**Hand-over after the visit to the orchard co-operative**

The growers can't find people to mow under their trees in summer. They want a battery-powered mowing robot that is driven once along the lanes by remote control and then mows that route alone.

What it must do:

- Mow at least 1.6 m of lane in one pass, at a height set between 75 and 130 mm.
- Mow a further 400 mm on the right, between the trunks, at 120 to 350 mm, and give way at each trunk.
- Work unattended at 2 km/h or more, and reach 3.5 km/h by remote control.
- Carry 500 kg of crates on a load frame, which will be made to suit the machine, up a 15% grass slope.
- Run on 48 V, like their chargers, with 5.5 kW of motors in all, for two hours at that power.

Limits:

- 500 kg empty, for their trailer.
- 2.3 m wide at gates, with nothing reaching between the trunks.
- 1.2 m high at any time, for the branches.

Safety: when its front touches a person or a trunk, it must stop before anything rigid gets there. The blades must stand still within 2 s of any stop.

The lanes have stones, humps, wet grass and dust, and the robot stays out in summer rain. One person must be able to open it for service.

We would build 40 a year. The works cost should stay near 25 million won each, with no more than 10 million won of tooling for the whole product. The maker is a farm-machinery shop that works in sheet metal and welding. It has two fitters, and no money for steel moulds.

**Design reasoning**

Sizes are in mm.

## The hardest moment: loaded, uphill, on grass

I plan for 470 kg empty, 460 of parts and an estimated 10 of cables and paint, so 970 kg or 9.5 kN loaded. The slope pulls back with 9.5 × 0.148 = 1.41 kN, and soft grass with about a tenth of the weight, 0.95 kN. On tyres of 210 radius, each of two driven wheels needs 2.36 kN × 0.21 / 2 = 248 N m.

Each driven wheel carries about 2.8 kN, 147 outside the body, and so pries at the body's side with 410 N m.

The power divides into two drives of 2 kW and five cutters of 300 W.

## Where wheels, mower and trunk cutter go

The driven wheels are in front and two castors behind. The mower hangs between them under a floor 460 above the ground.

| Choice | Taken | Rejected |
|---|---|---|
| Traction | Two driven wheels, two castors | Four driven wheels: twice the motors and reducers, and they scrub the turf in every turn |
| Drive motors | Inside the body, with a chain down each leg | On the axle line: 210 above ground, in wet grass |
| Lane cut | Four circles of 465, pitch 445 | Three circles of 547 for 1.6 m: braked by the same motor alone, run-down grows from 1.9 to 1.9 × (547/465)² = 2.6 s, so it could no longer back up the spring brake |
| Trunk strip | Cutter on a swinging arm | A rigid 2 m deck: it hits every trunk |
| Battery | Two lithium-ion packs, 100 kg | Lead-acid: 11 kWh at about 35 Wh/kg is 314 kg, so 684 kg in all |
| Covers | Vacuum-formed | Injection-moulded: needs the steel moulds we can't pay for |

## Torque down a dry leg

Each motor gives 6.4 N m at 3,000 rpm. A 40:1 reducer and sprockets of 16 and 22 teeth make 55:1. After losses that is 310 N m at 54.5 rpm, or 4.3 km/h. The reducer then gives 310 × 16/22 = 225 N m of its 350. The no. 60 chain pulls 310 / 0.067 = 4.6 kN.

The axle runs in a 6205 in the leg and a 6206 in a carrier that bridges the chain. The leg is a welded box with a head of 7.94 plate. Its four M12 screws sit 17 from the box's sides, which keeps the prying lever short. A bulkhead ties the two body sides together there.

Each castor arm has a coil-over damper of 500 N/mm, preloaded to 2.7 kN. Full load puts about 6.5 kN on it, which takes (6.5 − 2.7) / 0.5 = 7.6 of its 13.6 stroke.

## A deck that rides over humps

Parallel links of 272 keep the deck level. A tube joins the front ones. The rear ones have only a short tube each, as one right across would come within about 12 of the inner motors, and the brakes on these stand 33 higher. With its links the deck weighs about 62 kg and needs 62 × 9.81 × 0.248 = 151 N m at the top of the lift. Two 2 kN actuators on a lever of 97 give 390 N m there. They pull at the ends of slots with 25 of play, so gauge wheels can lift the deck over a hump without lifting the robot.

Each blade sits directly on its motor's shaft, which saves belts and bearings. Neighbouring rotors run 12 apart in height, so their circles can overlap by 20 without timing. Each rotor has two light knives on pivots, which swing back from a stone.

## Giving way at a trunk

The side cutter hangs on a 600 arm that swings 29°. This draws it in by 600 × (cos 54° − cos 83°) = 280. The actuator's 400 N on a lever of at least 102 gives 41 N m, or 68 N at the cutter. At 150 mm/s the cutter moves at about 150 × 600/110 = 820 mm/s, at first 660 inward and 480 backward. The robot comes on at 640, so a trunk met squarely can still push the arm back, which the actuator allows. A sprung contact bar with sensors starts the swing. A 20 pin in a slot takes hard blows, so the actuator doesn't.

A square post lifts this cutter by 300. Weight and liner friction ask for an estimated 0.5 kN of the actuator's 1 kN. The cutter's disc has no skirt, so it cuts with nylon line.

## Stopping knives and wheels

The front bumper has 140 of travel and trips after 9. With 20 more for delays and 90 for braking, 2.3 km/h asks for 0.64² / (2 × 0.09) = 2.3 m/s², or 2.2 kN loaded. The robot then stands about 120 after the touch. The hoop that carries the aerials is only 80 behind the bar's front, its beacon 32 and its satellite dome 20, so they reach an upright trunk first.

A deck rotor has an estimated 0.012 kg m². The motor's peak of 2.4 N m brakes it in 0.012 × 377 / 2.4 = 1.9 s. That leaves under 0.1 s, and less if the supply fails. Each blade motor therefore has a spring brake of 4 N m too, which closes at any stop or loss of current and needs 0.012 × 377 / 4 = 1.1 s alone. The drivers brake along with it, and a safety relay opens two contactors 2.5 s after the stop. The stop circuit has two channels and doesn't depend on our firmware.

## Pieces at 40 a year

Flat parts are laser-cut, so a changed hole needs no new tool. Lugs on the floor and the tail wall locate themselves by tabs in slots. In the legs and castors, seats that must line up are bored after welding.

| Pieces | Material | Process |
|---|---|---|
| Tub, deck, tail panel | S235, mostly 3.04 sheet | Laser, brake, weld, powder coat |
| Legs, doublers | S355 plate | Laser, brake, weld |
| Lift frame, side post and arm | S235 box tube | Saw, drill, weld |
| Link plates, castor arms, forks | S355 | Laser, fold, weld |
| Axles, drive shafts | 42CrMo4 | Turn, mill hexagons; axle journals ground |
| Wheel and blade hubs | C45 | Turn, broach wheel hubs, zinc-plate |
| Knives | Wear steel 450 HB | Laser, grind |
| Hood, leg covers | ASA | Vacuum-form, trim |
| Bumper bar, hoop | S355, S235 tube | Bend, weld |
| Electrics shelves | Aluminium 5052 | Laser, drill |

Motors, reducers, actuators, chains, dampers, wheels, batteries and electronics are bought, apart from our control board. All five cutters use the same type of motor.

## Leads past a hinge and a moving deck

The batteries lie between two cross tubes, whose end plates take the load frame. Main leads are 35 mm², for 5.5 kW / 48 V = 115 A and the losses on top. Blade cables hang free between the lift frame and the deck. The side cutter's bundle hangs in a free bow. The tail panel's leads bend at the hood's hinge, so the hood opens with nothing unplugged.

## Building and servicing it

1. Weld and coat the tub.
2. Set in the gear motors, then fit legs, wheels and castors.
3. Build lift frame, links and deck as one unit. Shim it and hang it on four M12 bolts.
4. Fit bumper, electrics, batteries and nose.
5. Hinge the hood, then bolt on the side cutter with four M10.
6. Test every stop and time the blades.

A knife changes with one bolt. Gas springs hold the hood open.

## Check against the brief

| Target | Verdict |
|---|---|
| 1.6 m lane | Met: 3 × 445 + 465 = 1,800 |
| 75 to 130 high | Met: higher knives go down to 65, lower ones up to 153, about 15 less under full load |
| 400 strip, 120 to 350 high | Met: 450, from 100 to 400; it may run at most 10 below the deck's knives |
| Giving way at trunks | To be tested, above all where a trunk meets the cutter squarely |
| Taught route, driven alone | Not shown: the software isn't in the model, and satellite reception under the trees must be tested |
| 2 and 3.5 km/h | Met: 2.3 and 4.3, capped at 3.5 by a setting in the traction drivers |
| 500 kg load | Strength to be tested, the leg head first; the frame's right rear foot shares its screws with the side cutter |
| 15% slope | Torque met, 310 against 248 N m; it needs a grip of about 0.47, to be tested on wet grass; if it slips, the load must sit further forward |
| 48 V, 5.5 kW | Power met: 2 × 2 + 5 × 0.3 = 5.5. Open: do the growers' chargers suit 50.8 V lithium packs? |
| Two hours | Met: with 15% lost in motors and drivers and 0.3 kW for the electronics and the blade brakes, 15.2 kWh / 6.8 kW = 2.2 h with new packs. Missed once they fade by about a tenth, so larger packs or their renewal must be agreed |
| 500 kg empty | Met as drawn: 470; the new bumper, the guard and any larger packs may together add 30 at most |
| 2.3 m wide | Met: 2,056 with the arm in |
| 1.2 m high | Met on the move: 1,014 with the side post up. Crates and their frame have only 1,200 − 794 = 406 above the hood. Missed with the hood open, about 1,530, so it is opened clear of the branches. Is that enough for the growers? A stop at 23° would keep it to 560 + 1,410 × sin 23° + 81 × cos 23° = 1,185, but narrows the access |
| Stop on touch | Missed in the middle: the dome reaches an upright trunk or person 20 after the touch, the beacon 32 and the hoop 80, but the robot needs about 120. To be tested outside the hoop at 2.3 km/h, out to the bar's ends, which lie 920 from the middle and so past the deck's 906. The side cutter reaches 1,415 with its contact bar, which isn't in the stop circuit: a stop for a person there must be worked out. Missed at 3.5 km/h, where the bumper reaches its end stop. The bar must stand 250 further forward with 260 of travel, as 3.5 km/h needs 9 + 20 × 1.52 + 90 × 1.52² = 247. Its present pivot would swing it into the ground, so it needs a new linkage and springs; with only 13 to spare, test it at 3.5 km/h, loaded and downhill on wet grass |
| Blades still in 2 s | Met by the sum: 1.1 s on the spring brakes alone, also if the supply fails. To be timed, as the rotor's inertia is an estimate |
| Stones, humps, dust, rain | To be tested; the deck's front is open as its intake, and at the highest setting it can rise only 19. The knives reach about 54 past the deck's front edge, and stones can fly out there and under the wings' ends, so a guard with a curtain of rubber flaps must stand clear outside the knives' circles and hang below them; test it, and the side cutter, for thrown stones, and see that tall grass still rises to the knives behind it |
| One person opens it | Met: an estimated 60 N m at a handle 1.4 m out is 43 N, and the two magnets that hold it shut add about 50 N at first, even without springs. A load frame over the hood has to come off first, so it must be made for one person to remove |
| Works cost, tooling | Not costed: the parts list and the forming moulds must be priced before release; formed covers, flat-cut steel and a single type of blade motor serve them |

## A short bumper and open knives

The model that follows doesn't have the bumper's longer travel, the curtain, the side cutter's stop for people or the hood's stop yet. The first three hold up its release; the hood's stop waits for the growers' answer.

design.py (build123d, millimetres) builds the pieces and their assembly, and ends with product, the parts list, where each made piece names the folder of its shop programs. Its other words: bodies: what moves as one, the first standing still; joins: how the copies of a body hold; joints: a tree, each at 0 in the pose drawn; stops: copies that meet at the end of a range; loops: pins that close a linkage; couples: gears, screws, belts and cables; rolls: how it runs on the floor; springs: their two ends; cables: drawn only; order: each copy with the way it comes from, and how far; show: about six seconds of the product at work; along: threaded on before the wire is fixed; carries: the load of its use; yearly: how many are made in a year; spec: the ratings, loads, sizes and flows of such a product; drives: what moves each axis; tools: tool points with their payload. Part 1 of 5:

FILE: design.py
"""Orchard mowing robot: two driven wheels, two sprung castors, a lifting four-blade deck and a swinging side cutter.

x runs across to the right, y from the drive axle to the castors, z up from the ground.
"""
import contextlib
import functools
import math

from build123d import *


# Stock sheet and plate, and the inside radius that each is folded to
T1, T2, T3, T5, T6, T8, T12 = 0.91, 1.9, 3.04, 4.76, 6.35, 7.94, 12.7
FOLD_R = {T2: 2.5, T3: 3.2, T5: 7, T6: 8}
CLEAR = {3: 3.4, 4: 4.5, 5: 5.5, 6: 6.6, 8: 9, 10: 11, 12: 13.5, 16: 16.5, 20: 20.5}
CLINCH_HOLE = {4: 5.4, 5: 6.4, 6: 8.7}  # sheet takes its threads from self-clinching nuts
DOME_THREAD = 15.875  # 5/8-11 UNC, as on survey antennas
PITCH, RUN_OUT = {3: 0.5, 4: 0.7, 5: 0.8, 6: 1, 8: 1.25, 10: 1.5, 12: 1.75, DOME_THREAD: 2.309, 16: 2, 22: 1}, 6
JOURNAL, SEAT, BUSH_D, BUSH_FIT = 0.015, 0.02, 20, 0.04  # interference of ground bearing journals (m5), bearing seats (N7) and bushes
SIDES = {"right": 1, "left": -1}

# Tub
BODY_HALF, NOSE, TAIL, NOSE_CORNER, NOSE_TOP, TAIL_TOP = 528, -200, 1118, 90, 622, 690
FLOOR, CHINE, PANEL_FOOT = 460, 23, 485.2
FLOOR_TOP, INNER_HALF = FLOOR + T3, BODY_HALF - T3
CROSS_TUBE, CROSS_Y, MOUNT_X = 50, (262, 895), 552
CROSS_Z, CROSS_HALF = FLOOR_TOP + CROSS_TUBE / 2, MOUNT_X - 4  # the tubes end inside their plates, so that the weld lies below the face
MOUNT_HOLES = [(y, z) for y in (-58, 48) for z in (-62, 52)]
TAB, TAB_PLAY = 16, 0.2  # lugs are located by tabs before welding
HANGER_GAP, HANGER_SHIM = 46, 3  # the lift frame goes in with room each side, which picked shims then fill
FANS, FAN_PITCH, FAN_WINDOW, FILTER = [(-10, 620), (360, 726)], 71.5, 70, 8
BRACE_Y, BRACE_Z, BRACE_WIDTH, BRACE_BOLTS = (484, 858), 700, 50, (717, 744)
COVER_SCREWS, COVER_SCREW_Z = (-303, -120, 120, 303), 482
SONAR_Z, SONAR_AT, SONAR, SONAR_PITCH = 507, 46, 44, 62
CAMERA_Z, VISOR_Z, PANE = 511, 530, (130, 44, 3)
CORNER_SCREW, TAIL_SCREWS = (100, 515), [(x, 480) for x in (-330, 0, 330)]  # fixing points for implements, closed by their screws
DRAINS = [(x, y) for x in (-420, 420) for y in (-120, 210, 315, 845, 1040)]  # each side of the cross tubes
DUCT_GROMMET, TAIL_PORTS, TAIL_PORT_Z = (0, 745), (-436, -257, -8, 130, 225, 357, 436), 552
CONNECTOR, PLUG_D, PLUG_END = 25, 30, 58  # each port is a socket in the tail wall, level with the hood's hinge
SIDE_GROMMET = (0, 840)  # where the side module's cables leave the floor
BULKHEAD_WINDOW, TRIM_LENGTH, MAGNET, STRIKE, CATCH_X = (290, 645), 210, (20, 6), (50, 20, 2), 300

# Hood
HOOD_WALL, HOOD_R, HOOD_COVE, HOOD_DRAFT, LEAD_HOLE = 3.5, 14, 14, 1.5, 8
LIMITER, LIMITER_HOLE, HOOD_HOLE = 12, 12.5, 14.5  # the hood moves 1.2 each side against the steel over 30 K
LIMITER_FLANGE, LIMITER_ROOM, RUBBER_WASHER = (19, 1), 1.6, 2  # the flange squeezes a rubber washer, which takes up the scatter of the formed wall
HOOD_HALF, HOOD_NOSE, HOOD_TAIL, HOOD_CORNER, HOOD_RIM = 545, -210, 1265, 100, 545
ROOF, RIDGE_FRONT, RIDGE_REAR, NOSE_SLOPE, TAIL_SLOPE = 781, 300, 899, 15.3, 20
SCOOP_HALF, SCOOP_FLOOR, SCOOP_BACK, SCOOP_SLOPE = 440, 700, 170, 40
WELL_HALF, WELL_FLOOR, WELL_FRONT, WELL_DRAFT = 490, 582, 1152, 3  # the well behind the tail panel
PAD_HEIGHT, PAD_SLOPE = 13, 48
PADS = [[(-188, 730), (-188, 485), (0, 375), (188, 485), (188, 730)],
        [(228, 820), (228, 520), (432, 640), (432, 820)],
        [(-432, 820), (-432, 640), (-228, 520), (-228, 820)]]
ARCH = [(-62, HOOD_RIM - 30), (1233, HOOD_RIM - 30), (1229, 619), (892, 742), (308, 742), (-58, 634)]
ARCH_FLARE = 22  # the skirt flares out to its trim line
NOTCH_X, NOTCH_D, NOTCH_Z, RIM_CLIP, RIM_CLIP_X = 540, 12, (735, 764), 90, 230  # the skirts are notched over the upper fan screws and brace bolts
HANDLE_X, HANDLE_Z, HANDLE_PITCH, HANDLE_FOOT = 133, 595, 124, 5
SCREEN_Y, SCREEN_SCREWS = 1015, [(x, y) for x in (-85, 85) for y in (-50, 50)]

# The hood's steel frame, hinged behind the tail wall and lifted by two gas springs
HINGE, HOOD_OPEN, HINGE_PLAY = (1200, 560), 40, 1.5
HOOD_RAIL_X, HOOD_RAIL_LOW, RAIL_SLOT = 503, 735, (498, 511, 640)
LEDGE, HOOD_SCREWS = (430, 880, 52), [(465, 656), (465, 779)]
BEARER_Y, BEARER_PORT_Y, PORT_HOLE = (1174, 1244), 1215, 44
PANEL_SPACER = 4  # the tail panel stands on spacers, and the hood slides under it
HOOD_STOP, HOOD_STOP_AT, HOOD_STOP_ANGLE = (12, 11), 46, 46  # a pin on each rail comes down on the gusset
GAS_TOP, GAS_FOOT = (1000, 716), (740, 520)

# Tail panel; places on its face are machine x, and height above its middle
PANEL_HALF, PANEL_Y, PANEL_Z, PANEL_TOP, PANEL_RAKE, LID_DEPTH = 486, 1268, 628, 674, 18, 104
STOPS_X, ISOLATOR_X, SOCKET_X, GAUGE_X, HORN_X, WHIP_X = (436, -436), 291, 150, -16, -196, -318
LID_SCREWS, PANEL_SCREWS = (-450, -270, -90, 90, 270, 450), [(x, y) for x in (-466, -80, 80, 466) for y in (1188, 1232)]
LID_LIP, LID_SEAL, SEAL_SCREWS = 26, (940, 30, 3), [(150 * k, 9) for k in range(-3, 4)]

# Drive leg, in its own frame: u across the leg, s up it from the axle, w outward from the body's side
TYRE_R, TYRE_W, WHEEL_MID, RIM_R, LUGS = 210, 170, 147, 101.6, 22
LEG_TILT, LEG_HALF, LEG_TOP, LEG_FOOT, LEG_FOOT_HALF, LEG_KNEE, LEG_DEPTH = 21, 98, 426, -95, 44, -41, 45
LEG_BACK, LEG_SHOULDER, LEG_EAR = -30, 224, (252, 392)  # below the chine the leg reaches in under the body; its sides run on beside the panel
LEG_FLOOR = LEG_BACK + T5
CHAIN_PITCH, CHAIN_LINKS, CHAIN_CENTRES, CHAIN_W, TEETH = 19.05, 58, 371, 25, (22, 16)  # no. 60, which pulls 4.6 kN at rated torque
TOOTH_TIPS, TOOTH_WIDTH, ROLLER_SEAT = (72, 53.6), 11.7, 12.1
CHAIN_PIN = (5.96, 26.9)  # ISO 606 12A; the joining link's clip faces outward
LEG_HEAD, LEG_BOLTS = T8, [(u, s) for u in (-76, 76) for s in (350, 404)]  # the leg's sides pry at its head, so that is thick and bolted close to them
REDUCER_COUNTERBORE = (15, 3.5)  # sinks the heads of the reducer's screws clear of the chain's pins
CARRIER_W, CARRIER_SCREWS, CARRIER_SCREW_W = 42.8, (-18, 18), 2
CARRIER_POSTS, SPIGOT, PILOTS, PILOT_PLAY = [(-34, 82), (34, 82)], 12, (58, 72), 0.02  # bored in one set-up with each housing's pilot, so that the bearings stand in line
RIDER_S, RIDER_D, RIDER_W, RIDER_TRAVEL, PLATE_R = 197, 50, 37, 28, 9  # the rider takes up 4.2 of chain
INNER_PCD, OUTER_PCD, WHEEL_PCD, REDUCER_PCD, MOTOR_PCD = 74, 93, 100, 100, 145
OUTER_BEARING_W, HUB_W, HUB_FACE, HUB_END, COLLAR_W, UPPER_HUB_END = 78, 94, 139, 144, CHAIN_W + 30.5, CHAIN_W + 25.5
COVER_WALL, COVER_R, COVER_RIM, COVER_FACE, COVER_HEAD, COVER_POSTS = HOOD_WALL, 6.5, -9, 55, 71, (110, 285)
COVER_BORE, COVER_NOTCH, COVER_STEP, COVER_DRAFT, COVER_GAP = 80, (-29, 29, 16), 322, 3, 3.8
COVER_BOSS, COVER_LOBE, COVER_TOP, COVER_CORNER = (60, 86, 66), (360, 374, 3), 436, 46  # each from, to, height
COVER_RELIEF = (236, 2)  # from here up the rim is cut back for the body's side
REDUCER_WIDTH, REDUCER_OFFSET, REDUCER_FLANGE, REDUCER_SPIGOT, REDUCER_RATIO = 112, 35, 122, 75, 40
REDUCER_W = -T3 - T12 - REDUCER_WIDTH / 2
KEY_LONG, KEY_SEAT, END_THREAD, SPROCKET_SCREW_W = 100, 7.97, 30, CHAIN_W + 17.5  # the reducer's key is tight in its shaft (P9) and bears 60 MPa at rated torque
HUB_HEX, SPROCKET_HEX, HEX_PLAY, SPROCKET_PLAY, HUB_HEX_W = 25.4, 28.575, 0.05, 0.15, 106  # 1 and 1 1/8 inch hexagons, 80 and 65 MPa at rated torque

# Castors
CASTOR_X, CASTOR_Y, CASTOR_R, CASTOR_W, TRAIL = 492, 1331, 155, 100, 70
ARM_PIVOT, ARM_HALF, ARM_GAP, ARM_SWING = (1060, 434), 32, 72, 8
DAMPER_TOP, DAMPER_FOOT = (1140, 506), (1272, 436)
DAMPER_SLEEVE = 53.5  # the rod's eye turns freely between the arm's welded plates
FORK_HALF, FORK_TOP, FORK_SHOULDER, FORK_DEPTH = 82, 332, 37, 96
SWIVEL_FOOT, SWIVEL_TOP, SWIVEL_ANGLES = 352, 460, {"right": 0, "left": -33}

# Lift frame, links and deck
TUBE, TUBE_WALL, LINK_GAP, EYE_GAP, EYE_HOLE, PIN_D, PIN_HOLE = 40, 3, 42, 20, 8.4, 15.92, 16.2
FRAME_SLEEVE = 18  # crush sleeves where bolts clamp box tube
RAIL_X, FRAME_Y, FRAME_Z, FRAME_HEIGHT, FRAME_MITRE = 325, (305, 875), 390, 80, 40
FRAME_CROSS_Y, HANGER_Y, HANGER_Z, LINK_Y, LINK_Z = (325, 815), (380, 862), 405, (435, 665), 372
LINK, LINK_ANGLE, LINK_WIDTH, LINK_TUBE, LINK_TUBE_AT, LINK_EYE_AT = 272, 30, 40, 26.9, 105, 140
FLOAT = 25  # the actuators pull at the end of slots, so that the gauge wheels can lift the deck over a hump
DECK_UP, DECK_DOWN = 25, 75  # a hump can lift the deck to 44, where the links' tubes stop against the side beams
PULL_X, PULL_TAIL, PULL_GAP = 255, (775, 392), 21
TRAY_HALF, TRAY_Z, TRAY_TOP, DRIVER_PITCH = 180, 372, 450, 68
DECK_Y, DECK_FRONT, DECK_REAR, DECK_END, SEAM, SEAM_GAP = 760, 120, 150, 830, 445, 1
WING_CORNERS = [(712, -DECK_FRONT), (DECK_END, -32), (DECK_END, 50), (725, DECK_REAR)]
BEVEL_ANGLE, BEVELS, MITRE_GAP = 18, (60, 60, 78, 78, 92), 0.3  # from the front, which is the intake, round the wing to the rear
SKIRT = 28  # at the rear, reaching 5 below the lowest knife
BLADE, BLADE_PITCH, BLADE_WIDTH, BLADE_EDGE, BLADE_BEVEL, BLADE_SCREWS = 465, 445, 40, 70, 25, 46  # 1,800 of cut, each circle 20 over the next
BLADE_DROPS, KNIFE_AT, KNIFE_PLAY, KNIFE_PIVOT = (50, 38), 140, 0.36, 16  # neighbours run 12 apart in height and pass with 9 between them
BLADE_LAND, BLADE_ANGLES, SHAFT_TIP = 0.4, (71, 20, 130, 60), -34
MOTOR_FEET, GLAND = 118, (62, 66)  # the blade motor's bolt circle, and how far out and up its cable leaves
RAIL_HALF, RAIL_HEIGHT, RAIL_HOLES, BEAM_Y = 265, 30, (-150, -75, 75, 150), (640, 930)
ENDS = {"front": -1, "rear": 1}
GAUGE_R, GAUGE_PIVOT, GAUGE_AXLE, GAUGE_PIN, GAUGE_ARM_R = 70, 255, (96, -24), (-12, 64), 17  # axle and tie rod lie so far outward and up from the arm's pivot
THROW, SETTING, CLAMP_R, CLAMP_ANGLE = 30, 30, 28, 15  # turned 30 degrees either way, the cranks set the wheels from 28 to 72 below the knives
REAR_GAUGE_X = RAIL_X - LINK_GAP - T5  # inboard of their arms, where the raised wheels pass the castors' circles
FLAP_X, FLAP_PITCH, FLAP_DROP, FLAP_THICK = (165, 610), 100, 45, 6  # the screws' tips stand to either side of where the knives pass nearest the skirt
STRAPS_Y, STRAP, STRAP_PITCH, SPLICE = (-75, 20, 115), (80, 36), 50, 100

# Bumper and hoop
BUMPER_TUBE, BUMPER_HALF, BUMPER_Y, BUMPER_Z, BUMPER_BEND, BUMPER_WALL, PIPE_WALL = 21.3, 890, -368, 222, 40, 2.6, 2  # the bar's ends stand past the deck's
STAY_X, BUMPER_PIVOT, BUMPER_RETURN = 268, (-160, 425), (20, 28)
STAY_END, STAY_BOLTS, NUT_PLATE = 23, (43, 83), (28, 70)  # from the bar's axis
STUB, STUB_START, STUB_HOLES = (15.875, 156), 5, range(43, 144, 20)  # the bar's stubs slide in the stays, and can be bolted up to 60 further out
BUMPER_SWING = 32  # 140 at the bar: it trips after 9, and from the driverless 2.3 km/h the robot stands within 110 more
SPRING_ARM, SPRING_SPAN, LEVER_IN, FINGER = 24.5, 130, 14, (27, 16)  # the lever lies inboard of the stay, its finger forward of the pivot and above it
SENSOR_X, SENSOR_Y = STAY_X - LEVER_IN + T8 / 2, BUMPER_PIVOT[0] - FINGER[0]
HOOP_TUBE, HOOP_HALF, HOOP_Y, HOOP_FOOT, HOOP_TOP, HOOP_BEND, HOOP_PCD = 26.9, 386, -285, 515, 811, 40, 52
SHELF_Z, AERIALS_X, BEACON_X, DOME_LEAD = 845, (-312, -232), 283, 55

# Side module; its sleeve is set high so that the blade goes from 100 to 400
POST_X, POST_Y, POST_TOP, SLEEVE_Z, SIDE_UP, SIDE_DOWN = 705, 1100, 730, (523, 645), 280, 20
SIDE_ARM_Z, SIDE_STRUT_Z, SIDE_ELBOW = 545, 620, 60
DISC_TOP, DISC_FLATS, SWING_X, LINE_DROP = 177, 470, 765, 57
SWING_ARM, SWING_ANGLE, SWING_FOLD = 600, 54, 29  # the cutter draws in by 280, and the arm is so long that the disc stays behind the castor's circle
SWING_STOP_AT, SWING_STOP_D, SWING_SLOT = 70, 20, 22
FOOT_Z, BOOM_Y, CRANK, CRANK_ANGLE, SWING_EYE_Z, SWING_TAIL = 225, (825, 1075), 110, -69, 262, (835, 842)
LIFT_Y, LIFT_EYE_Z = 1175, 690
BAR_AT, BAR_TURN, BAR_R, BAR_WIDTH, BAR_ARC, BAR_TAIL = (-100, -185), -28, 285, 25, -12, 70
BAR_SWING = 18  # 65 of travel, which takes the bar behind the disc's rim; the arm gets up to 2.3 km/h within 45
SHORT_CLOSED, LONG_CLOSED = 205, 420  # between the eyes of the actuators of 100 and 300 stroke

# Electrics
BATTERY, BATTERY_X, BATTERY_Y = (320, 570, 232), 200, sum(CROSS_Y) / 2
POCKET = (333, CROSS_Y[1] - CROSS_Y[0] - CROSS_TUBE)  # 6.5 free all round, between bevelled rubber guides
BUFFER_HEIGHT = 15
SHELF_TOP = FLOOR_TOP + BUFFER_HEIGHT + T3
NOSE_BUFFERS = [(x, y) for x in (-210, 210) for y in (-130, 205)]
TAIL_BUFFERS = [(x, y) for x in (-475, 0, 475) for y in (955, 1085)]  # the shelf sags 0.3 between them
BOARD, BOARD_AT, BOARD_HOLES = (160, 100, 1.6), (112, -50), [(x, y) for x in (-75, 75) for y in (-45, 45)]
BOARD_PLUGS = {name: (14 * k - 63, y) for y, row in (
    (42, ("left stop", "radio stop", "right stop", "first contactor", "second contactor", "radio", "supply", "computer", "inner bar sensor", "outer bar sensor")),
    (-42, ("left bumper", "left sonar", "left front fan", "left rear fan", "beacon", "horn", "right rear fan", "right front fan", "right sonar", "right bumper"))) for k, name in enumerate(row)}
CASE, CASE_WALL, CASE_BOSS, CASE_LID, CASE_ENTRY = (200, 140, 52), 3, 11, 8, 38
CASE_EARS = [(k * 60, -k * (CASE[1] / 2 + 7)) for k in (-1, 1)]
CASE_SCREWS = [(x * (CASE[0] / 2 - 7), y * (CASE[1] / 2 - 7)) for x in (-1, 1) for y in (-1, 1)]
CAMERA_SCREWS = [(-40, -140), (40, -140)]
UNITS = {  # length, width, height, places
    "Computer": (170, 130, 60, [(-110, -55)]),
    "Converter": (130, 80, 45, [(115, 140)]),
    "Actuator driver": (100, 70, 35, [(-45, 140)]),
    "Radio receiver": (60, 50, 30, [(-170, 140)]),
    "Safety relay": (120, 36, 60, [(120, 203)]),
    "Traction driver": (190, 120, 60, [(340, 1030), (-340, 1030)]),
    "Contactor": (50, 50, 70, [(-175, 1030), (-85, 967)]),
    "Fuse holder": (60, 40, 40, [(178, 1030)]),
    "Control fuse": (44, 24, 28, [(-175, 975)]),
    "Charge fuse": (44, 36, 28, [(150, 972)]),
    "Fuse block": (98, 66, 36, [(-65, 1030)]),
    "Bus bar": (98, 30, 30, [(65, 1030)]),
}
BLADE_DRIVER, BLADE_DRIVER_Y, GLAND_Z = (150, 62, 42), 560, 28
CAN_IN, POWER_IN, CAN_OUT = -8, 8, 24  # a driver's rear glands, from its middle
STOP_GLAND_Z = 12  # the stop line loops through two more, under those for CAN
BLADE_FUSES, BLADE_FUSES_Y, FUSE_PITCH = (150, 44, 38), 762, 28

UP, DOWN, FRONT, REAR, RIGHT, LEFT = (0, 0, 1), (0, 0, -1), (0, -1, 0), (0, 1, 0), (1, 0, 0), (-1, 0, 0)
ON_BASE = (Align.CENTER, Align.CENTER, Align.MIN)


# ---------------------------------------------------------------- drawing aids

def sin(a):
    return math.sin(math.radians(a))


def cos(a):
    return math.cos(math.radians(a))


def tan(a):
    return math.tan(math.radians(a))


def polar(r, a, about=(0, 0)):
    return about[0] + r * cos(a), about[1] + r * sin(a)


def bolt_circle(pcd, count=4, start=45, about=(0, 0)):
    return [polar(pcd / 2, start + k * 360 / count, about) for k in range(count)]


def setback(t, angle=90):
    """From the outer corner of a fold to where its radius begins."""
    return (FOLD_R[t] + t) * tan(angle / 2)


def rounded_path(points, radii, closed=False):
    """Lines through the points, with an arc at each one that has a radius."""
    points, corners = [Vector(p) for p in points], []
    for k, (p, r) in enumerate(zip(points, radii)):
        if not r:
            corners.append((p, p))
            continue
        a, b = (points[k - 1] - p).normalized(), (points[(k + 1) % len(points)] - p).normalized()
        half = a.get_angle(b) / 2
        corners.append((p + a * (r / tan(half)), p + (a + b).normalized() * (r / sin(half) - r), p + b * (r / tan(half))))
    edges = []
    for k, corner in enumerate(corners):
        if len(corner) == 3:
            edges.append(Edge.make_three_point_arc(*corner))
        ahead = corners[(k + 1) % len(corners)][0]
        if (closed or k + 1 < len(corners)) and (ahead - corner[-1]).length > 1e-6:
            edges.append(Edge.make_line(corner[-1], ahead))
    return Wire(edges)


def outline(*corners, mode=Mode.ADD):
    """Sketches a closed outline; a corner (x, y, r) is rounded."""
    if sum(a[0] * b[1] - a[1] * b[0] for a, b in zip(corners, corners[1:] + corners[:1])) < 0:
        corners = corners[::-1]
    add(Face(rounded_path([c[:2] for c in corners], [c[2] if len(c) > 2 else 0 for c in corners], True)), mode=mode)


def mirrored(*corners):
    """The corners of a right half, from the bottom up, followed by those of the left."""
    return (*corners, *[(-c[0], *c[1:]) for c in corners[::-1]])


def holes(d, spots):
    with Locations(*spots):
        Circle(d / 2, mode=Mode.SUBTRACT)


def windows(w, h, r, spots):
    with Locations(*spots):
        RectangleRounded(w, h, r, mode=Mode.SUBTRACT)


def block(x0, x1, y0, y1, z0, z1, r=0, mode=Mode.ADD):
    """A box, its upright edges rounded by r."""
    box = Solid.make_box(x1 - x0, y1 - y0, z1 - z0, Plane((x0, y0, z0)))
    add(box.fillet(r, box.edges().filter_by(Axis.Z)) if r else box, mode=mode)


def rod(d, a, b, mode=Mode.ADD):
    a, b = Vector(a), Vector(b)
    add(Solid.make_cylinder(d / 2, (b - a).length, Plane(a, z_dir=b - a)), mode=mode)


def bores(d, spots, z0, z1):
    add([Solid.make_cylinder(d / 2, z1 - z0, Plane((x, y, z0))) for x, y in spots], mode=Mode.SUBTRACT)


def chamfered(profile):
    """A half section of (diameter, z) or (diameter, z, chamfer) as (radius, z) corners."""
    points, out = [Vector(p[0] / 2, p[1]) for p in profile], []
    for k, p in enumerate(points):
        c = profile[k][2] if len(profile[k]) > 2 else 0
        out += [p + (q - p).normalized() * c for q in (points[k - 1], points[(k + 1) % len(points)])] if c else [p]
    return [(p.X, p.Y) for p in out]


def turn(*profile, mode=Mode.ADD):
    """Revolves a half section about z."""
    with BuildSketch(Plane.XZ) as section:
        outline(*chamfered(profile))
    revolve(section.sketch, Axis.Z, mode=mode)


def fold(sheet, a, b, angle, t):
    """Folds the edge a to b of a sheet (metal on its left) toward the sheet's z. Gives the flange's plane: x from b to a, y outward."""
    a, b = sheet.from_local_coords(a), sheet.from_local_coords(b)
    edge = Plane(b, x_dir=a - b, z_dir=sheet.z_dir)
    hinge = Axis(b + sheet.z_dir * (t + FOLD_R[t] if angle > 0 else -FOLD_R[t]), edge.x_dir * math.copysign(1, angle))
    add(Solid.revolve(Face(Wire.make_polygon([b, a, a + sheet.z_dir * t, b + sheet.z_dir * t])), abs(angle), hinge))
    return Plane(Vertex(b).rotate(hinge, abs(angle)).center(), x_dir=edge.x_dir, z_dir=sheet.z_dir.rotate(Axis((0, 0, 0), hinge.direction), abs(angle)))


def flange(sheet, a, b, angle, t, length, flare=(0, 0), r=0, drilled=()):
    """A fold with a plain flange. flare widens its tip at b and at a; drilled lists (d, spots) in the flange's plane."""
    plane, width = fold(sheet, a, b, angle, t), math.dist(a, b)
    with BuildSketch(plane) as leg:
        outline((0, 0), (width, 0), (width + flare[1], length, r), (-flare[0], length, r))
        for d, spots in drilled:
            holes(d, spots)
    extrude(leg.sketch, amount=t)
    return plane


def box_tube(length, w=TUBE, h=TUBE, wall=TUBE_WALL, mitres=(0, 0)):
    """Box tube along z from 0; a mitre shifts its end by tan(mitre) times x."""
    with BuildSketch(Plane.XY.offset(-w)) as section:
        RectangleRounded(w, h, 2 * wall)
        RectangleRounded(w - 2 * wall, h - 2 * wall, wall, mode=Mode.SUBTRACT)
    extrude(section.sketch, amount=length + 2 * w)
    split(bisect_by=Plane((0, 0, 0), z_dir=(-tan(mitres[0]), 0, 1)), keep=Keep.TOP)
    split(bisect_by=Plane((0, 0, length), z_dir=(-tan(mitres[1]), 0, 1)), keep=Keep.BOTTOM)


def bent_tube(points, d, wall, bend):
    path = rounded_path(points, [0, *[bend] * (len(points) - 2), 0])
    with BuildSketch(Plane(points[0], z_dir=Vector(points[1]) - Vector(points[0]))) as section:
        Circle(d / 2)
        Circle(d / 2 - wall, mode=Mode.SUBTRACT)
    sweep(section.sketch, path=path)


def keyway(d, z, length):
    """A pocket for an 8 x 7 key to DIN 6885 on the +x side of a shaft."""
    with BuildSketch(Plane((d / 2 - 4, 0, z), x_dir=UP, z_dir=RIGHT)) as slot:
        SlotOverall(length, KEY_SEAT)
    extrude(slot.sketch, amount=5, mode=Mode.SUBTRACT)


def tap_drill(d):
    return {8: 6.8, 12: 10.2}.get(d, d - PITCH[d])


def tapped_end(d, z, way, depth=END_THREAD, chamfer=0.3):
    """Profile corners of a blind tapped hole that starts at z, from the axis to the mouth."""
    core, bottom = tap_drill(d), z + way * (depth + RUN_OUT)
    return [(0, bottom + way * core / 2 * tan(31)), (core, bottom), (core, z + way * depth), (d, z + way * depth), (d, z, chamfer)]


def facets(planes, inset=0):
    """The convex body behind the planes (point, outward normal), each moved in by inset."""
    solid = Solid.make_box(4000, 4000, 4000, Plane((-2000, -2000, -2000)))
    for point, normal in planes:
        normal = Vector(normal).normalized()
        solid = solid.split(Plane(Vector(point) - normal * inset, z_dir=normal), Keep.BOTTOM)
    return solid


def walls(corners, z, draft):
    """Drafted planes through the sides of an anticlockwise outline at height z."""
    return [((*a, z), Vector(b[1] - a[1], a[0] - b[0], 0).normalized() + Vector(0, 0, tan(draft))) for a, b in zip(corners, corners[1:] + corners[:1])]


def creases(shape):
    """The edges at which two faces meet at an angle."""
    normals = {}
    for face in shape.faces():
        for edge in face.edges():
            if edge.length > 1e-3:
                normals.setdefault(edge, []).append(face.normal_at(edge.center()))
    return [edge for edge, pair in normals.items() if pair[0].get_angle(pair[-1]) > 5]


def roof(y):
    """Height of the hood's outer face."""
    return ROOF - max(0, (RIDGE_FRONT - y) * tan(NOSE_SLOPE), (y - RIDGE_REAR) * tan(TAIL_SLOPE))


def on_leg(u, s):
    """Machine y and z of a point of the right leg."""
    return u * cos(LEG_TILT) + s * sin(LEG_TILT), TYRE_R - u * sin(LEG_TILT) + s * cos(LEG_TILT)


def on_link(y, along, angle=LINK_ANGLE):
    """Machine y and z of a point on the link that hangs at y."""
    return polar(along, -angle, (y, LINK_Z))


SHAFT_AT = on_leg(0, CHAIN_CENTRES)
BEAM_Z = on_link(0, LINK)[1]
DECK_TOP = BEAM_Z - TUBE / 2 - RAIL_HEIGHT
BLADES_X = [(k - 1.5) * BLADE_PITCH for k in range(4)]
DAMPER_LENGTH = math.dist(DAMPER_TOP, DAMPER_FOOT)
LINK_GRIP, ARM_GRIP = LINK_GAP + 2 * T5, ARM_GAP + 2 * T6
FOOT_TOP = FOOT_Z + T12
BULKHEAD_Y, BULKHEAD_TOP, EDGE_DROP = SHAFT_AT[0] - 96 - T3, SCOOP_FLOOR - HOOD_WALL - STRIKE[2] - MAGNET[1], HOOD_WALL + setback(T3)
SIDE_PLATE_X = MOUNT_X + T6
HINGE_X, PANEL_BASE = HOOD_RAIL_X + T3 + HINGE_PLAY, WELL_FLOOR - HOOD_WALL + PANEL_SPACER


# ---------------------------------------------------------------- tub

def tab_slots(t, spots):
    """Slots for the tabs of lugs of thickness t, on both sides of the middle."""
    with Locations(*[(s * x, y) for s in (-1, 1) for x, y in spots]):
        Rectangle(t + TAB_PLAY, TAB + TAB_PLAY, mode=Mode.SUBTRACT)


def astride(x, gap, y):
    return [(x + k * (gap + T5) / 2, y) for k in (-1, 1)]


def make_floor():
    half = BODY_HALF - CHINE - setback(T3, 45)
    wing = CHINE / cos(45) - setback(T3, 45)
    start = NOSE + half - (BODY_HALF - NOSE_CORNER) + 2
    gap = CROSS_TUBE / 2 + 1
    spans = [(start, CROSS_Y[0] - gap), (CROSS_Y[0] + gap, CROSS_Y[1] - gap), (CROSS_Y[1] + gap, TAIL)]
    with BuildPart() as p:
        with BuildSketch():
            outline(*mirrored((BODY_HALF - NOSE_CORNER, NOSE), (half, start - 2), (half, TAIL)))
            windows(10, 2 * gap, 1.5, [(s * half, y) for s in (-1, 1) for y in CROSS_Y])
            holes(60, [DUCT_GROMMET])
            holes(32, [SIDE_GROMMET])
            holes(8, DRAINS)
            holes(CLINCH_HOLE[6], NOSE_BUFFERS + TAIL_BUFFERS)
            tab_slots(T5, [*[spot for y in HANGER_Y for spot in astride(RAIL_X, HANGER_GAP, y)], *astride(STAY_X, LINK_GAP, BUMPER_PIVOT[0]), *astride(BATTERY_X, POCKET[0], BATTERY_Y)])
            tab_slots(T6, [(BODY_HALF - ARM_GAP - T6 / 2, ARM_PIVOT[0])])
            tab_slots(T8, [(SENSOR_X, SPRING_LUG[0])])
            holes(12.5, [(s * SENSOR_X, SENSOR_Y) for s in (-1, 1)])
        extrude(amount=T3)
        for k, (y0, y1) in enumerate(spans):
            slant = -CHINE if k == 0 else 0
            flange(Plane.XY, (half, y0), (half, y1), 45, T3, wing, flare=(0, slant))
            flange(Plane.XY, (-half, y1), (-half, y0), 45, T3, wing, flare=(slant, 0))
    return p.part


def make_right_panel():
    """In machine y and z, its outer face at z = T3."""
    front, top, notch = NOSE + NOSE_CORNER, ROOF - EDGE_DROP, CROSS_TUBE / 2 + 0.2
    notches = [c for y in CROSS_Y for c in ((y - notch, PANEL_FOOT), (y - notch, CROSS_Z + notch, 5), (y + notch, CROSS_Z + notch, 5), (y + notch, PANEL_FOOT))]
    with BuildPart() as p:
        with BuildSketch():
            outline((front, PANEL_FOOT), *notches, (TAIL, PANEL_FOOT), (TAIL, roof(TAIL) - EDGE_DROP), (RIDGE_REAR, top), (RIDGE_FRONT, top), (front, roof(front) - EDGE_DROP, 3))
            windows(FAN_WINDOW, FAN_WINDOW, 12, FANS)
            holes(CLEAR[4], [spot for fan in FANS for spot in bolt_circle(FAN_PITCH * 2**0.5, about=fan)])
            holes(CLEAR[6], [(y, z) for y in BRACE_Y for z in BRACE_BOLTS])
            holes(46, [SHAFT_AT])
            holes(CLEAR[8], bolt_circle(REDUCER_PCD, about=SHAFT_AT))
            holes(CLEAR[12], [on_leg(*b) for b in LEG_BOLTS])
        extrude(amount=T3)
    return p.part


def make_left_panel():
    with BuildPart() as p:
        add(mirror(make_right_panel(), Plane.XY, mode=Mode.PRIVATE))
    return p.part


NOSE_COVER_SCREWS = [(x, COVER_SCREW_Z) for x in COVER_SCREWS]
HOOP_SCREWS = [spot for s in (-1, 1) for spot in bolt_circle(HOOP_PCD, 3, 30, (s * HOOP_HALF, HOOP_FOOT))]


def make_nose_wall():
    """Drawn from inside: x across, y the machine's height, z rearward."""
    half = BODY_HALF - NOSE_CORNER - setback(T3, 45)
    wing, height = (2 * NOSE_CORNER - T3) * cos(45) - setback(T3, 45) - 0.02, NOSE_TOP - FLOOR_TOP
    with BuildPart() as p:
        with BuildSketch():
            outline(*mirrored((half, FLOOR_TOP), (half, NOSE_TOP)))
            windows(PANE[0] - 20, PANE[1] - 20, 5, [(0, CAMERA_Z)])
            holes(CLINCH_HOLE[6], NOSE_COVER_SCREWS + HOOP_SCREWS)
            holes(20, [(s * HOOP_HALF, HOOP_FOOT) for s in (-1, 1)])
        extrude(amount=T3)
        for s in (-1, 1):
            ends = [(s * half, FLOOR_TOP), (s * half, NOSE_TOP)][::s]
            level = lambda z: NOSE_TOP - z if s > 0 else z - FLOOR_TOP
            with BuildSketch(fold(Plane.XY, *ends, 45, T3)):
                outline((0, 0), (height, 0), *[(level(z), y) for z, y in ((FLOOR_TOP, wing - 42), (PANEL_FOOT + 6, wing), (NOSE_TOP, wing))][::s])
                windows(SONAR + 0.6, SONAR + 0.6, 4, [(level(SONAR_Z), SONAR_AT)])
                holes(CLEAR[4], [(level(SONAR_Z + k * SONAR_PITCH / 2), SONAR_AT) for k in (-1, 1)])
                holes(CLEAR[6], [(level(CORNER_SCREW[1]), CORNER_SCREW[0])])
            extrude(amount=T3)
    return p.part


def make_tail_wall():
    """Drawn from behind."""
    with BuildPart() as p:
        with BuildSketch():
            inner, outer, low = RAIL_SLOT
            outline(*mirrored((INNER_HALF - 23, FLOOR_TOP), (INNER_HALF, PANEL_FOOT + 1), (INNER_HALF, TAIL_TOP), (outer, TAIL_TOP), (outer, low, 3), (inner, low, 3), (inner, TAIL_TOP)))
            holes(CONNECTOR + 0.5, [(-x, TAIL_PORT_Z) for x in TAIL_PORTS])
            holes(CLEAR[6], TAIL_SCREWS)
            tab_slots(T5, astride(CASTOR_X, EYE_GAP, DAMPER_TOP[1]))
        extrude(amount=T3)
    return p.part


def make_bulkhead():  # takes the 410 N m with which each loaded leg pries at its side panel
    top, (half, high) = BULKHEAD_TOP - setback(T3), BULKHEAD_WINDOW
    with BuildPart() as p:
        with BuildSketch():
            outline(*mirrored((half, high, 20), (half, FLOOR_TOP), (INNER_HALF - 23, FLOOR_TOP), (INNER_HALF, PANEL_FOOT + 1), (INNER_HALF, top)))
            holes(80, [(s * (half + INNER_HALF) / 2, (FLOOR_TOP + top) / 2) for s in (-1, 1)])
        extrude(amount=T3)
        flange(Plane.XY, (INNER_HALF - 20, top), (20 - INNER_HALF, top), -90, T3, MAGNET[0] + 2, r=4, drilled=[(CLEAR[4], [(INNER_HALF - 20 + s * CATCH_X, MAGNET[0] / 2 + 1) for s in (-1, 1)])])
    return p.part


def make_tail_doubler():  # behind the damper's lugs, which push with 9.5 kN at the end of the stroke
    with BuildPart() as p:
        with BuildSketch():
            outline((450, FLOOR_TOP), (INNER_HALF - 23, FLOOR_TOP), (INNER_HALF, PANEL_FOOT + 1), (INNER_HALF, 545), (450, 545, 20))
        extrude(amount=T12)
    return p.part


def make_cross_tube():
    with BuildPart() as p:
        box_tube(2 * CROSS_HALF, CROSS_TUBE, CROSS_TUBE)
    return p.part


def make_rear_mounting_plate():
    with BuildPart() as p:
        with BuildSketch():
            outline((-78, -78, 10), (64, -78, 10), (64, 67, 10), (-78, 67, 10))
            windows(CROSS_TUBE + 0.3, CROSS_TUBE + 0.3, 6, [(0, 0)])
            holes(CLEAR[10], MOUNT_HOLES)
        extrude(amount=T6)
    return p.part


def make_front_mounting_plate():
    with BuildPart() as p:
        with BuildSketch():
            outline((4, -78, 4), (72, -78, 10), (72, 67, 10), (4, 67, 4))
            windows(CROSS_TUBE + 0.3, CROSS_TUBE + 0.3, 6, [(0, 0)])
            holes(CLEAR[10], [(56, -62), (56, 52)])
        extrude(amount=T6)
    return p.part


def make_doubler():  # carries reducer and leg
    with BuildPart() as p:
        with BuildSketch():
            outline((-96, -66, 8), (100, -66, 8), (100, 86, 8), (-96, 86, 8))
            holes(REDUCER_SPIGOT + 0.3, [(0, 0)])
            holes(CLEAR[8], bolt_circle(REDUCER_PCD))
            holes(12, [(y - SHAFT_AT[0], z - SHAFT_AT[1]) for y, z in (on_leg(*b) for b in LEG_BOLTS)])
        extrude(amount=T12)
    return p.part


def make_hood_gusset():
    """Carries the hood's hinge, about which it is drawn."""
    wall, (y, z) = TAIL - HINGE[0], polar(HOOD_STOP_AT, HOOD_STOP_ANGLE - HOOD_OPEN, (0, -HOOD_STOP[0] / 2))
    with BuildPart() as p:
        with BuildSketch():
            outline((wall, -16), (y + 7, -16, 6), (y + 7, z, 2), (y - 8, z, 5), (wall, RAIL_SLOT[2] - 2 - HINGE[1]))
            holes(6, [(0, 0)])
        extrude(amount=T6)
    return p.part


def make_hood_stop():
    return round_bar(*HOOD_STOP)


GAS_POST = (20, 6, INNER_HALF - HOOD_RAIL_X)


def make_gas_spring_post():
    return washer(*GAS_POST)


def tab(z, way=1):
    """Corners of a tab that stands on the edge at z and goes through a wall of the tub."""
    return [(way * TAB / 2, z), (way * TAB / 2, z + way * T3), (-way * TAB / 2, z + way * T3), (-way * TAB / 2, z)]


def hanging_lug(drop, half, hole, t, tabbed=False):
    """A lug about its hole, with a flat top at drop above it."""
    with BuildPart() as p:
        with BuildSketch():
            outline((half, -half, half - 1), (half, drop), *tab(drop) * tabbed, (-half, drop), (-half, -half, half - 1))
            holes(hole, [(0, 0)])
        extrude(amount=t)
    return p.part


def make_frame_hanger():
    return hanging_lug(FLOOR - HANGER_Z, 22, CLEAR[12], T5, True)


def make_inner_arm_lug():  # a rib from the cross tube to the tail wall
    drop, front, rear = FLOOR - ARM_PIVOT[1], CROSS_Y[1] - ARM_PIVOT[0], TAIL - ARM_PIVOT[0]
    with BuildPart() as p:
        with BuildSketch():
            outline((24, -28, 24), (rear, drop - 12), (rear, drop), *tab(drop), (front, drop), (front, drop - 12), (-24, -28, 40))
            holes(PIN_HOLE, [(0, 0)])
        extrude(amount=T6)
    return p.part


def make_outer_arm_lug():
    return hanging_lug(PANEL_FOOT + 35 - ARM_PIVOT[1], 36, PIN_HOLE, T6)


def make_damper_lug():
    return hanging_lug(DAMPER_TOP[0] - TAIL, 15, EYE_HOLE, T5, True)


SPRING_EYE = polar(SPRING_ARM, 90 - BUMPER_SWING / 2)
SPRING_LUG = (BUMPER_PIVOT[0] + SPRING_EYE[0] + SPRING_SPAN, BUMPER_PIVOT[1] + SPRING_EYE[1])
BUMPER_STOP, RIB_FRONT, RIB_UNDER, HEEL_R = (-BUMPER_TUBE / 2 - 5, -22), 44, 20, 8  # from the pivot; at the end of the swing the lever's heel meets the rib
HEEL = polar(RIB_UNDER - HEEL_R, 90 - BUMPER_SWING, polar(RIB_FRONT + 10, -BUMPER_SWING))


def make_bumper_lug():
    with BuildPart() as p:
        with BuildSketch():
            drop = FLOOR - BUMPER_PIVOT[1]
            outline((-27, -36, 10), (18, -20, 16), (18, drop), *tab(drop), (-27, drop))
            holes(PIN_HOLE, [(0, 0)])
            holes(10.2, [BUMPER_STOP])
        extrude(amount=T5)
    return p.part


def round_bar(d, length):
    with BuildPart() as p:
        Cylinder(d / 2, length, align=ON_BASE)
    return p.part


STOP_BAR = (10, LINK_GRIP + 6)


def make_stop_bar():
    return round_bar(*STOP_BAR)


def make_spring_lug():  # runs forward as the rib that ends the bumper's swing
    drop, front, under = FLOOR - SPRING_LUG[1], BUMPER_PIVOT[0] + RIB_FRONT - SPRING_LUG[0], BUMPER_PIVOT[1] + RIB_UNDER - SPRING_LUG[1]
    with BuildPart() as p:
        with BuildSketch():
            outline((10, -10, 9), (10, drop), *tab(drop), (front, drop), (front, under), (-20, under), (-10, -10, 9))
            holes(6, [(0, 0)])
        extrude(amount=T8)
    return p.part


def make_battery_stop():
    with BuildPart() as p:
        with BuildSketch():
            outline(*tab(0, -1), *mirrored((60, 0), (60, 25, 8)))
        extrude(amount=T5)
    return p.part


def make_brace():  # ties the side panels together and holds the batteries down
    end, half = INNER_HALF - setback(T3), BRACE_WIDTH / 2 - setback(T3)
    with BuildPart() as p:
        with BuildSketch():
            Rectangle(2 * end, 2 * half)
        extrude(amount=T3)
        for s in (-1, 1):
            flange(Plane.XY, (s * end, -s * half), (s * end, s * half), 90, T3, 50, r=5, drilled=[(CLINCH_HOLE[6], [(half, z - BRACE_Z - setback(T3)) for z in BRACE_BOLTS])])
            flange(Plane.XY, (s * (end - 12), s * half), (-s * (end - 12), s * half), 90, T3, 20, r=5)
    return p.part


def make_nose_cover():
    with BuildPart() as p:
        with BuildSketch():
            outline(*mirrored((325, FLOOR_TOP + 4, 4), (325, 560, 4)))
            holes(CLEAR[6], NOSE_COVER_SCREWS)
            windows(100, 20, 4, [(0, CAMERA_Z)])
        extrude(amount=T2)
    return p.part


def make_visor():
    with BuildPart() as p:
        with BuildSketch():
            outline((-146, 0), (-146, -48), (-60, -72, 10), (60, -72, 10), (146, -48), (146, 0))
        extrude(amount=T2)
        flange(Plane.XY, (146, -48), (146, 0), -90, T2, 14)
        flange(Plane.XY, (-146, 0), (-146, -48), -90, T2, 14)
    return p.part


def unit_screws(name):
    """The two screws of each copy of an electrical unit."""
    length, width, _, places = UNITS[name]
    return [(x + k * (length / 2 + 7), y + k * (width / 2 - 10)) for x, y in places for k in (-1, 1)]


def shelf(corners, buffers, drilled):
    with BuildPart() as p:
        with BuildSketch():
            outline(*corners)
            holes(CLEAR[6], buffers)
            for d, spots in drilled:
                holes(d, spots)
        extrude(amount=T3)
    return p.part


SHELF_SCREWS = {"Nose": [spot for name in UNITS for spot in unit_screws(name) if spot[1] < CROSS_Y[0]] + CAMERA_SCREWS + [(BOARD_AT[0] + x, BOARD_AT[1] + y) for x, y in CASE_EARS],
                "Tail": [spot for name in UNITS for spot in unit_screws(name) if spot[1] > CROSS_Y[1]]}
BOARD_Z = SHELF_TOP + CASE_BOSS


def make_nose_shelf():
    return shelf(mirrored((230, -155, 10), (230, 225, 10)), NOSE_BUFFERS, [(CLINCH_HOLE[5], SHELF_SCREWS["Nose"])])


def make_tail_shelf():
    return shelf(mirrored((492, 938, 10), (492, 1099, 10)), TAIL_BUFFERS, [(CLINCH_HOLE[5], SHELF_SCREWS["Tail"])])


def make_control_board():
    with BuildPart() as p:
        with BuildSketch():
            Rectangle(*BOARD[:2])
            holes(3.2, BOARD_HOLES)
        extrude(amount=BOARD[2])
    return p.part


# ---------------------------------------------------------------- hood and tail panel

@functools.cache
def hood_core():
    """The hood's facets, set in by its edge radius."""
    inset = HOOD_R + HOOD_WALL
    plan = list(mirrored((HOOD_HALF - HOOD_CORNER, HOOD_NOSE), (HOOD_HALF, HOOD_NOSE + HOOD_CORNER), (HOOD_HALF, HOOD_TAIL)))
    with BuildPart() as p:
        add(facets([((0, 0, ROOF), UP), ((0, 0, HOOD_RIM - 70), DOWN), ((0, RIDGE_FRONT, ROOF), (0, -tan(NOSE_SLOPE), 1)),
                    ((0, RIDGE_REAR, ROOF), (0, tan(TAIL_SLOPE), 1)), *walls(plan, HOOD_RIM, HOOD_DRAFT)], inset))
        add(facets([((0, 0, SCOOP_FLOOR), DOWN), ((0, SCOOP_BACK, SCOOP_FLOOR), (0, tan(SCOOP_SLOPE), -1)),
                    *[((s * SCOOP_HALF, 0, SCOOP_FLOOR), (s, 0, -tan(10))) for s in (-1, 1)]], -inset), mode=Mode.SUBTRACT)
        add(facets([((0, 0, WELL_FLOOR), DOWN), ((0, WELL_FRONT, WELL_FLOOR), (0, -1, -tan(WELL_DRAFT))),
                    *[((s * WELL_HALF, 0, WELL_FLOOR), (s, 0, -tan(WELL_DRAFT))) for s in (-1, 1)]], -inset), mode=Mode.SUBTRACT)
        for pad in PADS:
            add(facets([((0, 0, ROOF + PAD_HEIGHT), UP), ((0, 0, ROOF - 40), DOWN), *walls(pad, ROOF, PAD_SLOPE)], inset))
    return p.part.solid()

@functools.cache
def hood_form(skin):
    """What lies under the hood's inner face (skin 0) or its outer one, with the flared lips that end the skirts."""
    with BuildPart() as p:
        add(offset(hood_core(), HOOD_R + skin, kind=Kind.ARC, mode=Mode.PRIVATE))
        fillet(creases(p.part), HOOD_COVE + HOOD_WALL - skin)
        for s in (-1, 1):
            flare = [((s * HOOD_HALF, *a), Vector(0, b[1] - a[1], a[0] - b[0]).normalized() * tan(ARCH_FLARE) + Vector(s, 0, 0)) for a, b in zip(ARCH, ARCH[1:] + ARCH[:1])]
            add(facets([*flare, ((s * (HOOD_HALF - HOOD_WALL - 1 + 2 * skin), 0, HOOD_RIM), (-s, 0, -tan(HOOD_DRAFT))), ((s * (HOOD_HALF + 10), 0, ROOF), (s, 0, tan(3)))], -skin))
    return p.part


SCREEN_PLANE = Plane((0, SCREEN_Y, roof(SCREEN_Y)), x_dir=RIGHT, z_dir=(0, sin(TAIL_SLOPE), cos(TAIL_SLOPE)))
HANDLE_PLANE = Plane((HANDLE_X, HOOD_NOSE + (HANDLE_Z - HOOD_RIM) * tan(HOOD_DRAFT), HANDLE_Z), x_dir=RIGHT, z_dir=(0, -cos(HOOD_DRAFT), sin(HOOD_DRAFT)))
BEARER_PORTS, BEARER_Z = [(x, BEARER_PORT_Y) for x in TAIL_PORTS], WELL_FLOOR - HOOD_WALL - T3
FAN_NOTCHES = [(s * NOTCH_X, FANS[1][0] + k * FAN_PITCH / 2) for s in (-1, 1) for k in (-1, 1)]
BRACE_NOTCHES = [(s * HOOD_HALF, y, BRACE_BOLTS[1]) for s in (-1, 1) for y in BRACE_Y]


def hood_holes():
    """Diameter, mouth on the outer face and outward direction of each hole in the hood."""
    return [*[(HOOD_HOLE, Vector(s * x, y, ROOF), Vector(UP)) for s in (-1, 1) for x, y in HOOD_SCREWS],
            *[(d, Vector(*spot, WELL_FLOOR), Vector(UP)) for d, spots in ((HOOD_HOLE, PANEL_SCREWS), (PORT_HOLE, BEARER_PORTS)) for spot in spots],
            *[(CLEAR[5], SCREEN_PLANE.from_local_coords(spot), SCREEN_PLANE.z_dir) for spot in SCREEN_SCREWS],
            (20, SCREEN_PLANE.origin, SCREEN_PLANE.z_dir),
            *[(CLEAR[5], HANDLE_PLANE.from_local_coords((k * HANDLE_PITCH / 2, 0)), HANDLE_PLANE.z_dir) for k in (-1, 1)]]


def make_hood():
    with BuildPart() as p:
        add(hood_form(HOOD_WALL))
        add(hood_form(0), mode=Mode.SUBTRACT)
        block(-HOOD_HALF, HOOD_HALF, HOOD_NOSE - 10, HOOD_TAIL + 10, HOOD_RIM, ROOF + 50, mode=Mode.INTERSECT)
        add([Solid.make_cylinder(d / 2, HOOD_WALL + 2, Plane(mouth + out, z_dir=-out)) for d, mouth, out in hood_holes()], mode=Mode.SUBTRACT)
        notch = turned([(0, NOTCH_Z[0]), *[(NOTCH_D, z) for z in NOTCH_Z], (0, NOTCH_Z[1] + NOTCH_D / 2 * tan(31))])
        add([Pos(*spot) * notch for spot in FAN_NOTCHES], mode=Mode.SUBTRACT)
        for x, y, z in BRACE_NOTCHES:
            rod(NOTCH_D + 4, (x - 8, y, z), (x + 8, y, z), Mode.SUBTRACT)
    return p.part


def make_right_hood_rail():
    """In machine y and z, its outer face at z = T3; the roof is screwed on its ledge."""
    top, rear, foot = ROOF - EDGE_DROP, BEARER_Y[1] + setback(T3), HINGE[1] - 14
    with BuildPart() as p:
        with BuildSketch():
            outline((LEDGE[0], top), (LEDGE[0], HOOD_RAIL_LOW + 12, 8), (LEDGE[1], HOOD_RAIL_LOW, 100), (TAIL + 8, RAIL_SLOT[2] + 8, 15), (HINGE[0] - 14, foot, 14), (rear, foot, 5),
                    (rear, WELL_FLOOR + 20, 30), (WELL_FRONT, roof(WELL_FRONT) - EDGE_DROP - 6, 60), (RIDGE_REAR, top, 40))
            holes(EYE_HOLE, [HINGE])
            holes(HOOD_STOP[0] + 0.2, [polar(HOOD_STOP_AT, HOOD_STOP_ANGLE, HINGE)])
            holes(6, [GAS_TOP])
        extrude(amount=T3)
        flange(Plane.XY, (LEDGE[1], top), (LEDGE[0], top), -90, T3, LEDGE[2], r=5, drilled=[(CLINCH_HOLE[6], [(y - LEDGE[0], HOOD_RAIL_X - FOLD_R[T3] - x) for x, y in HOOD_SCREWS])])
    return p.part


def make_left_hood_rail():
    with BuildPart() as p:
        add(mirror(make_right_hood_rail(), Plane.XY, mode=Mode.PRIVATE))
    return p.part


def make_panel_bearer():  # joins the hood's rails, and the tail panel is screwed to it through the hood
    with BuildPart() as p:
        with BuildSketch():
            outline(*mirrored(*[(HOOD_RAIL_X, y) for y in BEARER_Y]))
            holes(32, BEARER_PORTS)
            holes(CLINCH_HOLE[6], PANEL_SCREWS)
        extrude(amount=T3)
        flange(Plane.XY, (HOOD_RAIL_X, BEARER_Y[1]), (-HOOD_RAIL_X, BEARER_Y[1]), -90, T3, 20)
    return p.part


PANEL_FIXINGS = {"Isolator": [(ISOLATOR_X + k * 45, 0) for k in (-1, 1)], "Charging socket": bolt_circle(60 * 2**0.5, about=(SOCKET_X, 0)),
                 "Charge gauge": [(GAUGE_X + k * 31, 0) for k in (-1, 1)], "Horn": bolt_circle(60 * 2**0.5, about=(HORN_X, 0)),
                 "Whip bracket": [(WHIP_X + k * 20, 5) for k in (-1, 1)]}
PANEL_RISE = PANEL_TOP - PANEL_Z - setback(T2, 90 - PANEL_RAKE)
LID_SCREW_AT, LID_FOLD, PUCK_AT, WHIP_LEAD = 12, 42, 62, -18


def make_tail_panel():
    """x across, y up from the middle of its face, z into the machine."""
    half, low = PANEL_HALF - setback(T2), PANEL_BASE - PANEL_Z + setback(T2)
    with BuildPart() as p:
        with BuildSketch():
            outline(*mirrored((half, low), (half, PANEL_RISE)))
            holes(22.5, [(x, 0) for x in STOPS_X])
            holes(45, [(ISOLATOR_X, 0), (SOCKET_X, 0), (HORN_X, 0)])
            holes(LEAD_HOLE, [(WHIP_X, WHIP_LEAD)])
            windows(46, 24, 2, [(GAUGE_X, 0)])
            holes(CLINCH_HOLE[4], [spot for spots in PANEL_FIXINGS.values() for spot in spots])
        extrude(amount=T2)
        span = half - 6
        flange(Plane.XY, (-span, low), (span, low), 90, T2, PANEL_Y - setback(T2) - BEARER_Y[0], r=3,
               drilled=[(d, [(span - x, PANEL_Y - y - setback(T2)) for x, y in spots]) for d, spots in ((CLEAR[6], PANEL_SCREWS), (PORT_HOLE, BEARER_PORTS))])
        flange(Plane.XY, (span, PANEL_RISE), (-span, PANEL_RISE), 90 - PANEL_RAKE, T2, 22, r=3, drilled=[(CLINCH_HOLE[4], [(span + x, LID_SCREW_AT) for x in LID_SCREWS])])
        depth, width = 96, PANEL_RISE - low - 8
        for s in (-1, 1):
            flange(Plane.XY, *[(s * half, low + 4), (s * half, PANEL_RISE - 4)][::s], 90, T2, depth, flare=(depth * tan(PANEL_RAKE) + 7, 0)[::s], r=2)
    return p.part


def make_panel_lid():
    with BuildPart() as p:
        with BuildSketch():
            outline(*mirrored((PANEL_HALF, 0, 3), (PANEL_HALF, LID_DEPTH)))
            holes(CLEAR[4], [(x, LID_SCREW_AT + 2) for x in LID_SCREWS])
            holes(9, [(0, PUCK_AT)])
        extrude(amount=T2)
        flange(Plane.XY, (PANEL_HALF, LID_DEPTH), (-PANEL_HALF, LID_DEPTH), -LID_FOLD, T2, LID_LIP, r=3, drilled=[(CLEAR[4], [(PANEL_HALF + x, y) for x, y in SEAL_SCREWS])])
    return p.part


def make_whip_bracket():
    with BuildPart() as p:
        with BuildSketch():
            outline(*mirrored((30, -35, 12), (30, 38)))
            holes(CLEAR[4], [(x - WHIP_X, y) for x, y in PANEL_FIXINGS["Whip bracket"]])
            holes(LEAD_HOLE, [(0, WHIP_LEAD)])
        extrude(amount=T3)
        flange(Plane.XY, (30, 38), (-30, 38), 90, T3, 34, r=12, drilled=[(CLEAR[6], [(30, 19)])])
    return p.part


# ---------------------------------------------------------------- drive legs

PITCH_RADII = [CHAIN_PITCH / 2 / sin(180 / n) for n in TEETH]
CHAIN_LEAN = math.degrees(math.asin((PITCH_RADII[0] - PITCH_RADII[1]) / CHAIN_CENTRES))
RIDER_U = (PITCH_RADII[0] - RIDER_S * sin(CHAIN_LEAN) - PLATE_R - RIDER_D / 2) / cos(CHAIN_LEAN)


def make_leg_plate(stock=0):
    """The leg's inner face; its fold closes the leg under the chine."""
    half, top = LEG_HALF - T5, LEG_SHOULDER - setback(T5)
    with BuildPart() as p:
        with BuildSketch():
            outline(*mirrored((LEG_FOOT_HALF, LEG_FOOT, setback(T5)), (LEG_HALF, LEG_KNEE, 4), (LEG_HALF, top)))
            holes(PILOTS[0] - 2 * stock, [(0, 0)])
            holes(SPIGOT - 2 * stock, CARRIER_POSTS)
            holes(CLEAR[6], bolt_circle(INNER_PCD))
            with Locations((RIDER_U + RIDER_TRAVEL / 2, RIDER_S)):
                SlotCenterToCenter(RIDER_TRAVEL, 10.5, mode=Mode.SUBTRACT)
        extrude(amount=T5)
        flange(Plane.XY, (half, top), (-half, top), 90, T5, -LEG_BACK - setback(T5))
    return p.part


def make_leg_side():
    """x up the leg, y outward."""
    knee = LEG_KNEE + T5 * tan(22.5)
    with BuildPart() as p:
        with BuildSketch():
            outline((knee, LEG_FLOOR), (LEG_SHOULDER, LEG_FLOOR), (LEG_EAR[0], 1), (LEG_EAR[1], 1), (LEG_EAR[1], LEG_DEPTH, 20), (knee, LEG_DEPTH, 3))
            holes(CLEAR[10], [(s, CARRIER_SCREW_W) for s in CARRIER_SCREWS])
        extrude(amount=T5)
    return p.part


def make_leg_foot():
    """x across the leg, y inward from its outer edge."""
    half, depth = LEG_FOOT_HALF - setback(T5, 45), LEG_DEPTH - LEG_FLOOR
    with BuildPart() as p:
        with BuildSketch():
            outline(*mirrored((half, 0), (half, depth)))
        extrude(amount=T5)
        for s in (-1, 1):
            flange(Plane.XY, *[(s * half, 0), (s * half, depth)][::s], 45, T5, (LEG_KNEE - LEG_FOOT) / sin(45) - setback(T5, 45) - T5 / 2)
    return p.part


def make_leg_head():  # bolted to the body's side
    half, low = LEG_HALF - T5, LEG_SHOULDER - T5
    with BuildPart() as p:
        with BuildSketch():
            outline(*mirrored((half, low), (half, LEG_TOP, 26)))
            holes(46, [(0, CHAIN_CENTRES)])
            holes(CLEAR[8], LEG_REDUCER_SCREWS)
            holes(CLEAR[12], LEG_BOLTS)
        extrude(amount=LEG_HEAD)
        bores(REDUCER_COUNTERBORE[0], LEG_REDUCER_SCREWS, LEG_HEAD - REDUCER_COUNTERBORE[1], LEG_HEAD)
    return p.part


LEG_REDUCER_SCREWS = [spot for s in (-1, 1) for spot in bolt_circle(REDUCER_PCD, 4, 45 + s * LEG_TILT, (0, CHAIN_CENTRES))]  # one set for each side


CARRIER_HALF, CARRIER_SPAN, CARRIER_FACE = LEG_HALF - T5 - T1, (CARRIER_SCREWS[0] - 18, CARRIER_SCREWS[1] + 18), CARRIER_W + T8


def make_carrier(stock=0):  # bridges the chain and carries the outer bearing, 6 kN at full load
    with BuildPart() as p:
        with BuildSketch():
            outline(*mirrored((55, -60, 8), *[(CARRIER_HALF, y) for y in CARRIER_SPAN], (46, 98, 14)))
            holes(PILOTS[1] - 2 * stock, [(0, 0)])
            holes(SPIGOT - 2 * stock, CARRIER_POSTS)
            holes(CLEAR[8], bolt_circle(OUTER_PCD))
        extrude(amount=T8)
    return p.part
